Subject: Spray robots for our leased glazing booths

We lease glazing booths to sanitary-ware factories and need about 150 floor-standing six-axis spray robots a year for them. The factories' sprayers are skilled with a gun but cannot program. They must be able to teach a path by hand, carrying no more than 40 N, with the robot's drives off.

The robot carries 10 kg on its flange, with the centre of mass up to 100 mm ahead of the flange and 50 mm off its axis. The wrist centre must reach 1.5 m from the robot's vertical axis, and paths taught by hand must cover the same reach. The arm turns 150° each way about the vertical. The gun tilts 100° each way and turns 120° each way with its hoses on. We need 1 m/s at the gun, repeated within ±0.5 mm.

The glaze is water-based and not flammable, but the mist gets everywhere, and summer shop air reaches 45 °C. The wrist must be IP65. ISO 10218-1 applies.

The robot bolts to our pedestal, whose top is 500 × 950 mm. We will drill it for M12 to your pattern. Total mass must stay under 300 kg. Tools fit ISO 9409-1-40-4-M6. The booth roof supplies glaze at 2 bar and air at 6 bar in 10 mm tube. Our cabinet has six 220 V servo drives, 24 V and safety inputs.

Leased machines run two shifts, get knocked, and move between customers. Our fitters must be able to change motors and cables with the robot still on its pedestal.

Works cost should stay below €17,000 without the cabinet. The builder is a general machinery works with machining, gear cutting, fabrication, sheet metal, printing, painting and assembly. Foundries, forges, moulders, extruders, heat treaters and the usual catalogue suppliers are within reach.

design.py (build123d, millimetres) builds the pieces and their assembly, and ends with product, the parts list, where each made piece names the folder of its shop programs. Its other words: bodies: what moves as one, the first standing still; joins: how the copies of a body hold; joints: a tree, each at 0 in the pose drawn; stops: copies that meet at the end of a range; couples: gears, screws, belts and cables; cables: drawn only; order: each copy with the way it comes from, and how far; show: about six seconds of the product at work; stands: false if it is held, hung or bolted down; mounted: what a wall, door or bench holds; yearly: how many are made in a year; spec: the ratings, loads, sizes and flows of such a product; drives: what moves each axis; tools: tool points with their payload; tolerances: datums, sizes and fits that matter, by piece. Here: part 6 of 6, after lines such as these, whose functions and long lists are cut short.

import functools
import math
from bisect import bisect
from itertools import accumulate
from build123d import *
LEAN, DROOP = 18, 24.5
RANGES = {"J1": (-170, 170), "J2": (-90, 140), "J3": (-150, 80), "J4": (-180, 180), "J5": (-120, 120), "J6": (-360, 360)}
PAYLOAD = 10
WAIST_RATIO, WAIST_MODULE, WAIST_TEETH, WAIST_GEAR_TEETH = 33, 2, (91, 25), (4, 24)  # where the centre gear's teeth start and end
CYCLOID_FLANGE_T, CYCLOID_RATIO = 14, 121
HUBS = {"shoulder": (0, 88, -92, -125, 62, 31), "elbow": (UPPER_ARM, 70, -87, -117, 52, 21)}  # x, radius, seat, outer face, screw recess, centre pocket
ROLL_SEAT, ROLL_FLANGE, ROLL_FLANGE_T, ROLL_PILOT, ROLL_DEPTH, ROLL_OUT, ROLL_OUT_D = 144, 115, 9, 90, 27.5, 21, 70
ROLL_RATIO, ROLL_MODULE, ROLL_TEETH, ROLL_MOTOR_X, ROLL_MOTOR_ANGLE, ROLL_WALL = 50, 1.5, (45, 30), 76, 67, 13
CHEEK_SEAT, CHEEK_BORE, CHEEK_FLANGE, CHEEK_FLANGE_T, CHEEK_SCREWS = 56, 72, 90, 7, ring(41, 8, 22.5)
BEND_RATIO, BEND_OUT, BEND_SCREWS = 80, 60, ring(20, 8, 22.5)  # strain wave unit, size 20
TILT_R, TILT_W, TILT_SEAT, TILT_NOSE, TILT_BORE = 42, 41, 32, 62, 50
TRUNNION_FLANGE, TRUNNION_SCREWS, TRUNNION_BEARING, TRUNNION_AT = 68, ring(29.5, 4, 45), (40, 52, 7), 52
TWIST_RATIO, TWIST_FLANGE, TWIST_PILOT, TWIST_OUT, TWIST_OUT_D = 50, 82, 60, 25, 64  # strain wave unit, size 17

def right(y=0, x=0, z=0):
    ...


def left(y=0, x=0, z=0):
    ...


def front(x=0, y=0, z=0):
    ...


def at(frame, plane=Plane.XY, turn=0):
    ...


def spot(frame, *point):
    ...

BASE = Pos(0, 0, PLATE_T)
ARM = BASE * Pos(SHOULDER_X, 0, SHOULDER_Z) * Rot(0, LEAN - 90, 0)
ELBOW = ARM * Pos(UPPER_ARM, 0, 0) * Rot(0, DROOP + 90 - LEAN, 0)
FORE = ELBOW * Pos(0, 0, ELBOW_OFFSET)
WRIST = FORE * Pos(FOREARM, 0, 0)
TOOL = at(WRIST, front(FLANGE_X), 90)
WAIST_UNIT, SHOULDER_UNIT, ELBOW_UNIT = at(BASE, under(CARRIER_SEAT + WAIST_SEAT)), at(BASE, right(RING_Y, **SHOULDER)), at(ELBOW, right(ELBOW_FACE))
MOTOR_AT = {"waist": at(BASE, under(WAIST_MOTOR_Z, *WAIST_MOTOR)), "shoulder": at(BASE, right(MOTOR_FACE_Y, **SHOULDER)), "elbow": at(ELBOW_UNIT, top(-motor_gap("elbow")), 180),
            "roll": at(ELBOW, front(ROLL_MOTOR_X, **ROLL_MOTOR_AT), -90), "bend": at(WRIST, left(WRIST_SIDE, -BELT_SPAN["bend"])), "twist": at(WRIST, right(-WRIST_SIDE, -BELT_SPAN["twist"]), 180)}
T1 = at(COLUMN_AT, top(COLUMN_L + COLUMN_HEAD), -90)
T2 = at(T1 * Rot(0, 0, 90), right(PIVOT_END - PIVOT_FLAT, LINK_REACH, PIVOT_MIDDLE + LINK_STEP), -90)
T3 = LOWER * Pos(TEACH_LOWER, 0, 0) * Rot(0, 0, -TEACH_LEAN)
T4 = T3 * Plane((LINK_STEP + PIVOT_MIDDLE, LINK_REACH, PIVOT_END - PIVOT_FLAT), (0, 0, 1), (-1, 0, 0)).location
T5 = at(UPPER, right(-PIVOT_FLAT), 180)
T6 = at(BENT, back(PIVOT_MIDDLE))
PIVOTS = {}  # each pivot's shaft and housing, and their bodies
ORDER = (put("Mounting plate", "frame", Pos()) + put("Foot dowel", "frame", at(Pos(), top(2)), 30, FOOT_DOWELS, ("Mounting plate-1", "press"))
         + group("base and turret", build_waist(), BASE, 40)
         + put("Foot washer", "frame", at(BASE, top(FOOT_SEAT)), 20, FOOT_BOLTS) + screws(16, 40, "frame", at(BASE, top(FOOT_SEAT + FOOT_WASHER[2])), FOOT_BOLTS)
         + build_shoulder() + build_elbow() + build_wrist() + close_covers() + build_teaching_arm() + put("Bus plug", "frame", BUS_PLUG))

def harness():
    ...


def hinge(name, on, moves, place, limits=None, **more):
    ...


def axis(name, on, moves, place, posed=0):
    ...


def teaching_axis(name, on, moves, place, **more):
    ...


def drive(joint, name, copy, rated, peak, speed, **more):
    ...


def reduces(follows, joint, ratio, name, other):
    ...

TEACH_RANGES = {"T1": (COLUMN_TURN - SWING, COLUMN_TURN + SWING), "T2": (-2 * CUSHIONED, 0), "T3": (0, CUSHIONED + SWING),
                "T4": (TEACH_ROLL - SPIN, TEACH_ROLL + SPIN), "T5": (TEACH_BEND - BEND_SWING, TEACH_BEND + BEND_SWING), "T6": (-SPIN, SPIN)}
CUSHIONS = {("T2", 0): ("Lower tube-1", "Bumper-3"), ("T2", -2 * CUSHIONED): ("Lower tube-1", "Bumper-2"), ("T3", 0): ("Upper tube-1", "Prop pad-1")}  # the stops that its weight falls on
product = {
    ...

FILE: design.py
    "joints": [
        axis("J1", "frame", "turret", BASE),
        axis("J2", "turret", "upper arm", at(ARM, left(HUBS["shoulder"][2])), LEAN),
        axis("J3", "upper arm", "elbow", at(ELBOW, left(HUBS["elbow"][2])), DROOP - LEAN),
        axis("J4", "elbow", "forearm", at(FORE, front(ROLL_SEAT))),
        axis("J5", "forearm", "tilt", at(WRIST, left())),
        axis("J6", "tilt", "flange", TOOL),
        hinge("centre gear", "turret", "centre gear", WAIST_UNIT),
        hinge("roll gear", "elbow", "roll gear", at(FORE, front(ROLL_SEAT))),
        hinge("bend input", "forearm", "bend input", at(WRIST, left(CHEEK_SEAT))),
        hinge("twist input", "tilt", "twist input", at(WRIST, front(TILT_NOSE))),
        hinge("bevel shaft", "tilt", "bevel shaft", at(WRIST, right(-TRUNNION_AT))),
        *[hinge(f"{name} rotor", on, f"{name} rotor", MOTOR_AT[name]) for name, on in zip(MOTOR_AT, ("turret", "turret", "elbow", "elbow", "forearm", "forearm"))],
        teaching_axis("T1", "frame", "swivel", T1),
        teaching_axis("T2", "swivel", "lower tube", T2, after={"T3": 120}, holds_by="hand"),
        teaching_axis("T3", "lower tube", "link", T3, holds_by="hand"),
        teaching_axis("T4", "link", "upper tube", T4, holds_by="hand"),
        teaching_axis("T5", "upper tube", "teach wrist", T5, holds_by="hand"),
        teaching_axis("T6", "teach wrist", "handle", T6, holds_by="hand"),
    ],
    "stops": [{"joint": name, "at": limit, "between": list(CUSHIONS.get((name, limit), PIVOTS[name][:2]))} for name, limits in TEACH_RANGES.items() for limit in limits],
    "couples": [
        reduces("centre gear", "J1", WAIST_RATIO, "Waist", "case"),
        {"follows": "waist rotor", "drive": "centre gear", "ratio": -WAIST_TEETH[0] / WAIST_TEETH[1], "between": ["Waist pinion-1", "Centre gear-1"]},
        reduces("shoulder rotor", "J2", -CYCLOID_RATIO, "Shoulder", "output"),
        reduces("elbow rotor", "J3", CYCLOID_RATIO, "Elbow", "output"),
        reduces("roll gear", "J4", -ROLL_RATIO, "Roll", "output"),
        {"follows": "roll rotor", "drive": "roll gear", "ratio": -ROLL_TEETH[0] / ROLL_TEETH[1], "between": ["Roll pinion-1", "Roll gear-1"]},
        reduces("bend input", "J5", -BEND_RATIO, "Bend", "output"),
        {"follows": "bend rotor", "drive": "bend input", "between": ["Motor pulley-1", "Plain pulley-1"], "belt": "Bend belt-1"},
        reduces("twist input", "J6", -TWIST_RATIO, "Twist", "output"),
        {"follows": "bevel shaft", "drive": "twist input", "ratio": -1, "between": ["Bevel gear-1", "Bevel gear-2"]},
        {"follows": "twist rotor", "drive": "bevel shaft", "between": ["Motor pulley-2", "Plain pulley-2"], "belt": "Twist belt-1"},
    ],
    "drives": [
        drive("J1", "Waist", 1, 600, 1500, 149),
        drive("J2", "Shoulder", 1, 780, 1950, 140),
        drive("J3", "Elbow", 1, 300, 750, 150),
        drive("J4", "Roll", 1, 51, 127, 300),
        drive("J5", "Wrist", 1, 36, 95, 300),
        drive("J6", "Wrist", 2, 21, 44, 450, **{"with": "J5"}),
    ],
    "tools": [{"on": "Tool flange-1", "at": spot(TOOL, 0, 0, 0), "payload_kg": PAYLOAD}],
    # Electrics. The cabinet, which is left out, holds six servo drives, a 24 V supply and the dual-channel stop relay, which cuts the drives and drops the brakes.
    #   The stop buttons on cabinet and pendant open that relay, and so does the key switch that selects hand teaching: the robot stands while the teaching arm is worked.
    #   Drives, 220 V three-phase, to the power connector; peaks are three times the rated current, for a second:
    #     waist 6 A and shoulder 7.5 A (peaks 18 and 22.5) on 40 A contacts, leads 4 x 1.5 mm2; elbow 5.5 A (16.5) on two 10 A contacts a phase, lead 4 x 1;
    #     roll 2.8 A (8.4), bend and twist 1.6 A (4.8) on 10 A contacts, leads 4 x 0.5.
    #   Earth, from the power connector's earth contact: 4 mm2 to a screw of its own on the base, and a core of each motor's lead to that motor and its casting.
    #   24 V, 3.2 A, from each drive's brake output, to the signal connector: six brakes, by a pair that joins each motor's power lead at the harness clamp.
    #   5 V, 0.9 A, from each drive's encoder port, to the signal connector: six encoders, by a shielded lead each.
    #   3.6 V, 0.3 mA, from the battery pack by fuse and diodes on the battery board: joins each encoder's lead at the signal connector.
    #   24 V, 20 mA, from a safety input: the zone switch, by its lead to the signal connector. It closes under the waist cam, with the arm in the booth; only then does the cabinet allow hand teaching.
    #   24 V, 0.3 A and CAN, from the cabinet to the bus plug: six angle encoders and the button box, in a chain.
    # Glaze at 2 bar and air at 6 bar, each switched by a valve in the booth, hang from its roof to the two fittings on the elbow; the air opens the gun's needle.
    #   For teaching, the same two booth hoses are pushed into the elbows of the teaching gun.
    # The gun's hoses allow half a turn of J6 each way, which the controller keeps to while they are on; the range is the bare flange's
    "cables": harness(),
    "order": ORDER,
    "show": [
        {"move": {"J1": -25, "J2": 12, "J3": -14, "J5": 45, "T3": 25, "T2": -25, "T1": -15}, "seconds": 1.2},
        {"move": {"J1": -25, "J2": 26, "J3": 4, "J4": 90, "J5": 60, "J6": -90, "T4": 40, "T5": 30}, "seconds": 1.1},
        {"move": {"J1": 20, "J2": 26, "J3": 4, "J4": -90, "J5": 60, "J6": 90, "T1": 20, "T4": -30, "T6": 30}, "seconds": 1.8},
        {"move": {"J1": 20, "J2": 8, "J3": -16, "J4": 0, "J5": 70, "J6": 0, "T3": 35, "T4": 0, "T6": 0}, "seconds": 1.1},
        {"move": {name: 0 for name in (*RANGES, *TEACH_RANGES)}, "seconds": 1.2},
    ],
    "stands": False,
    "mounted": ["Mounting plate-1"],
    "spec": {
        "grams": 245000,
        "mates": [["Tool flange-1", "PCD 40"]],
    },
}
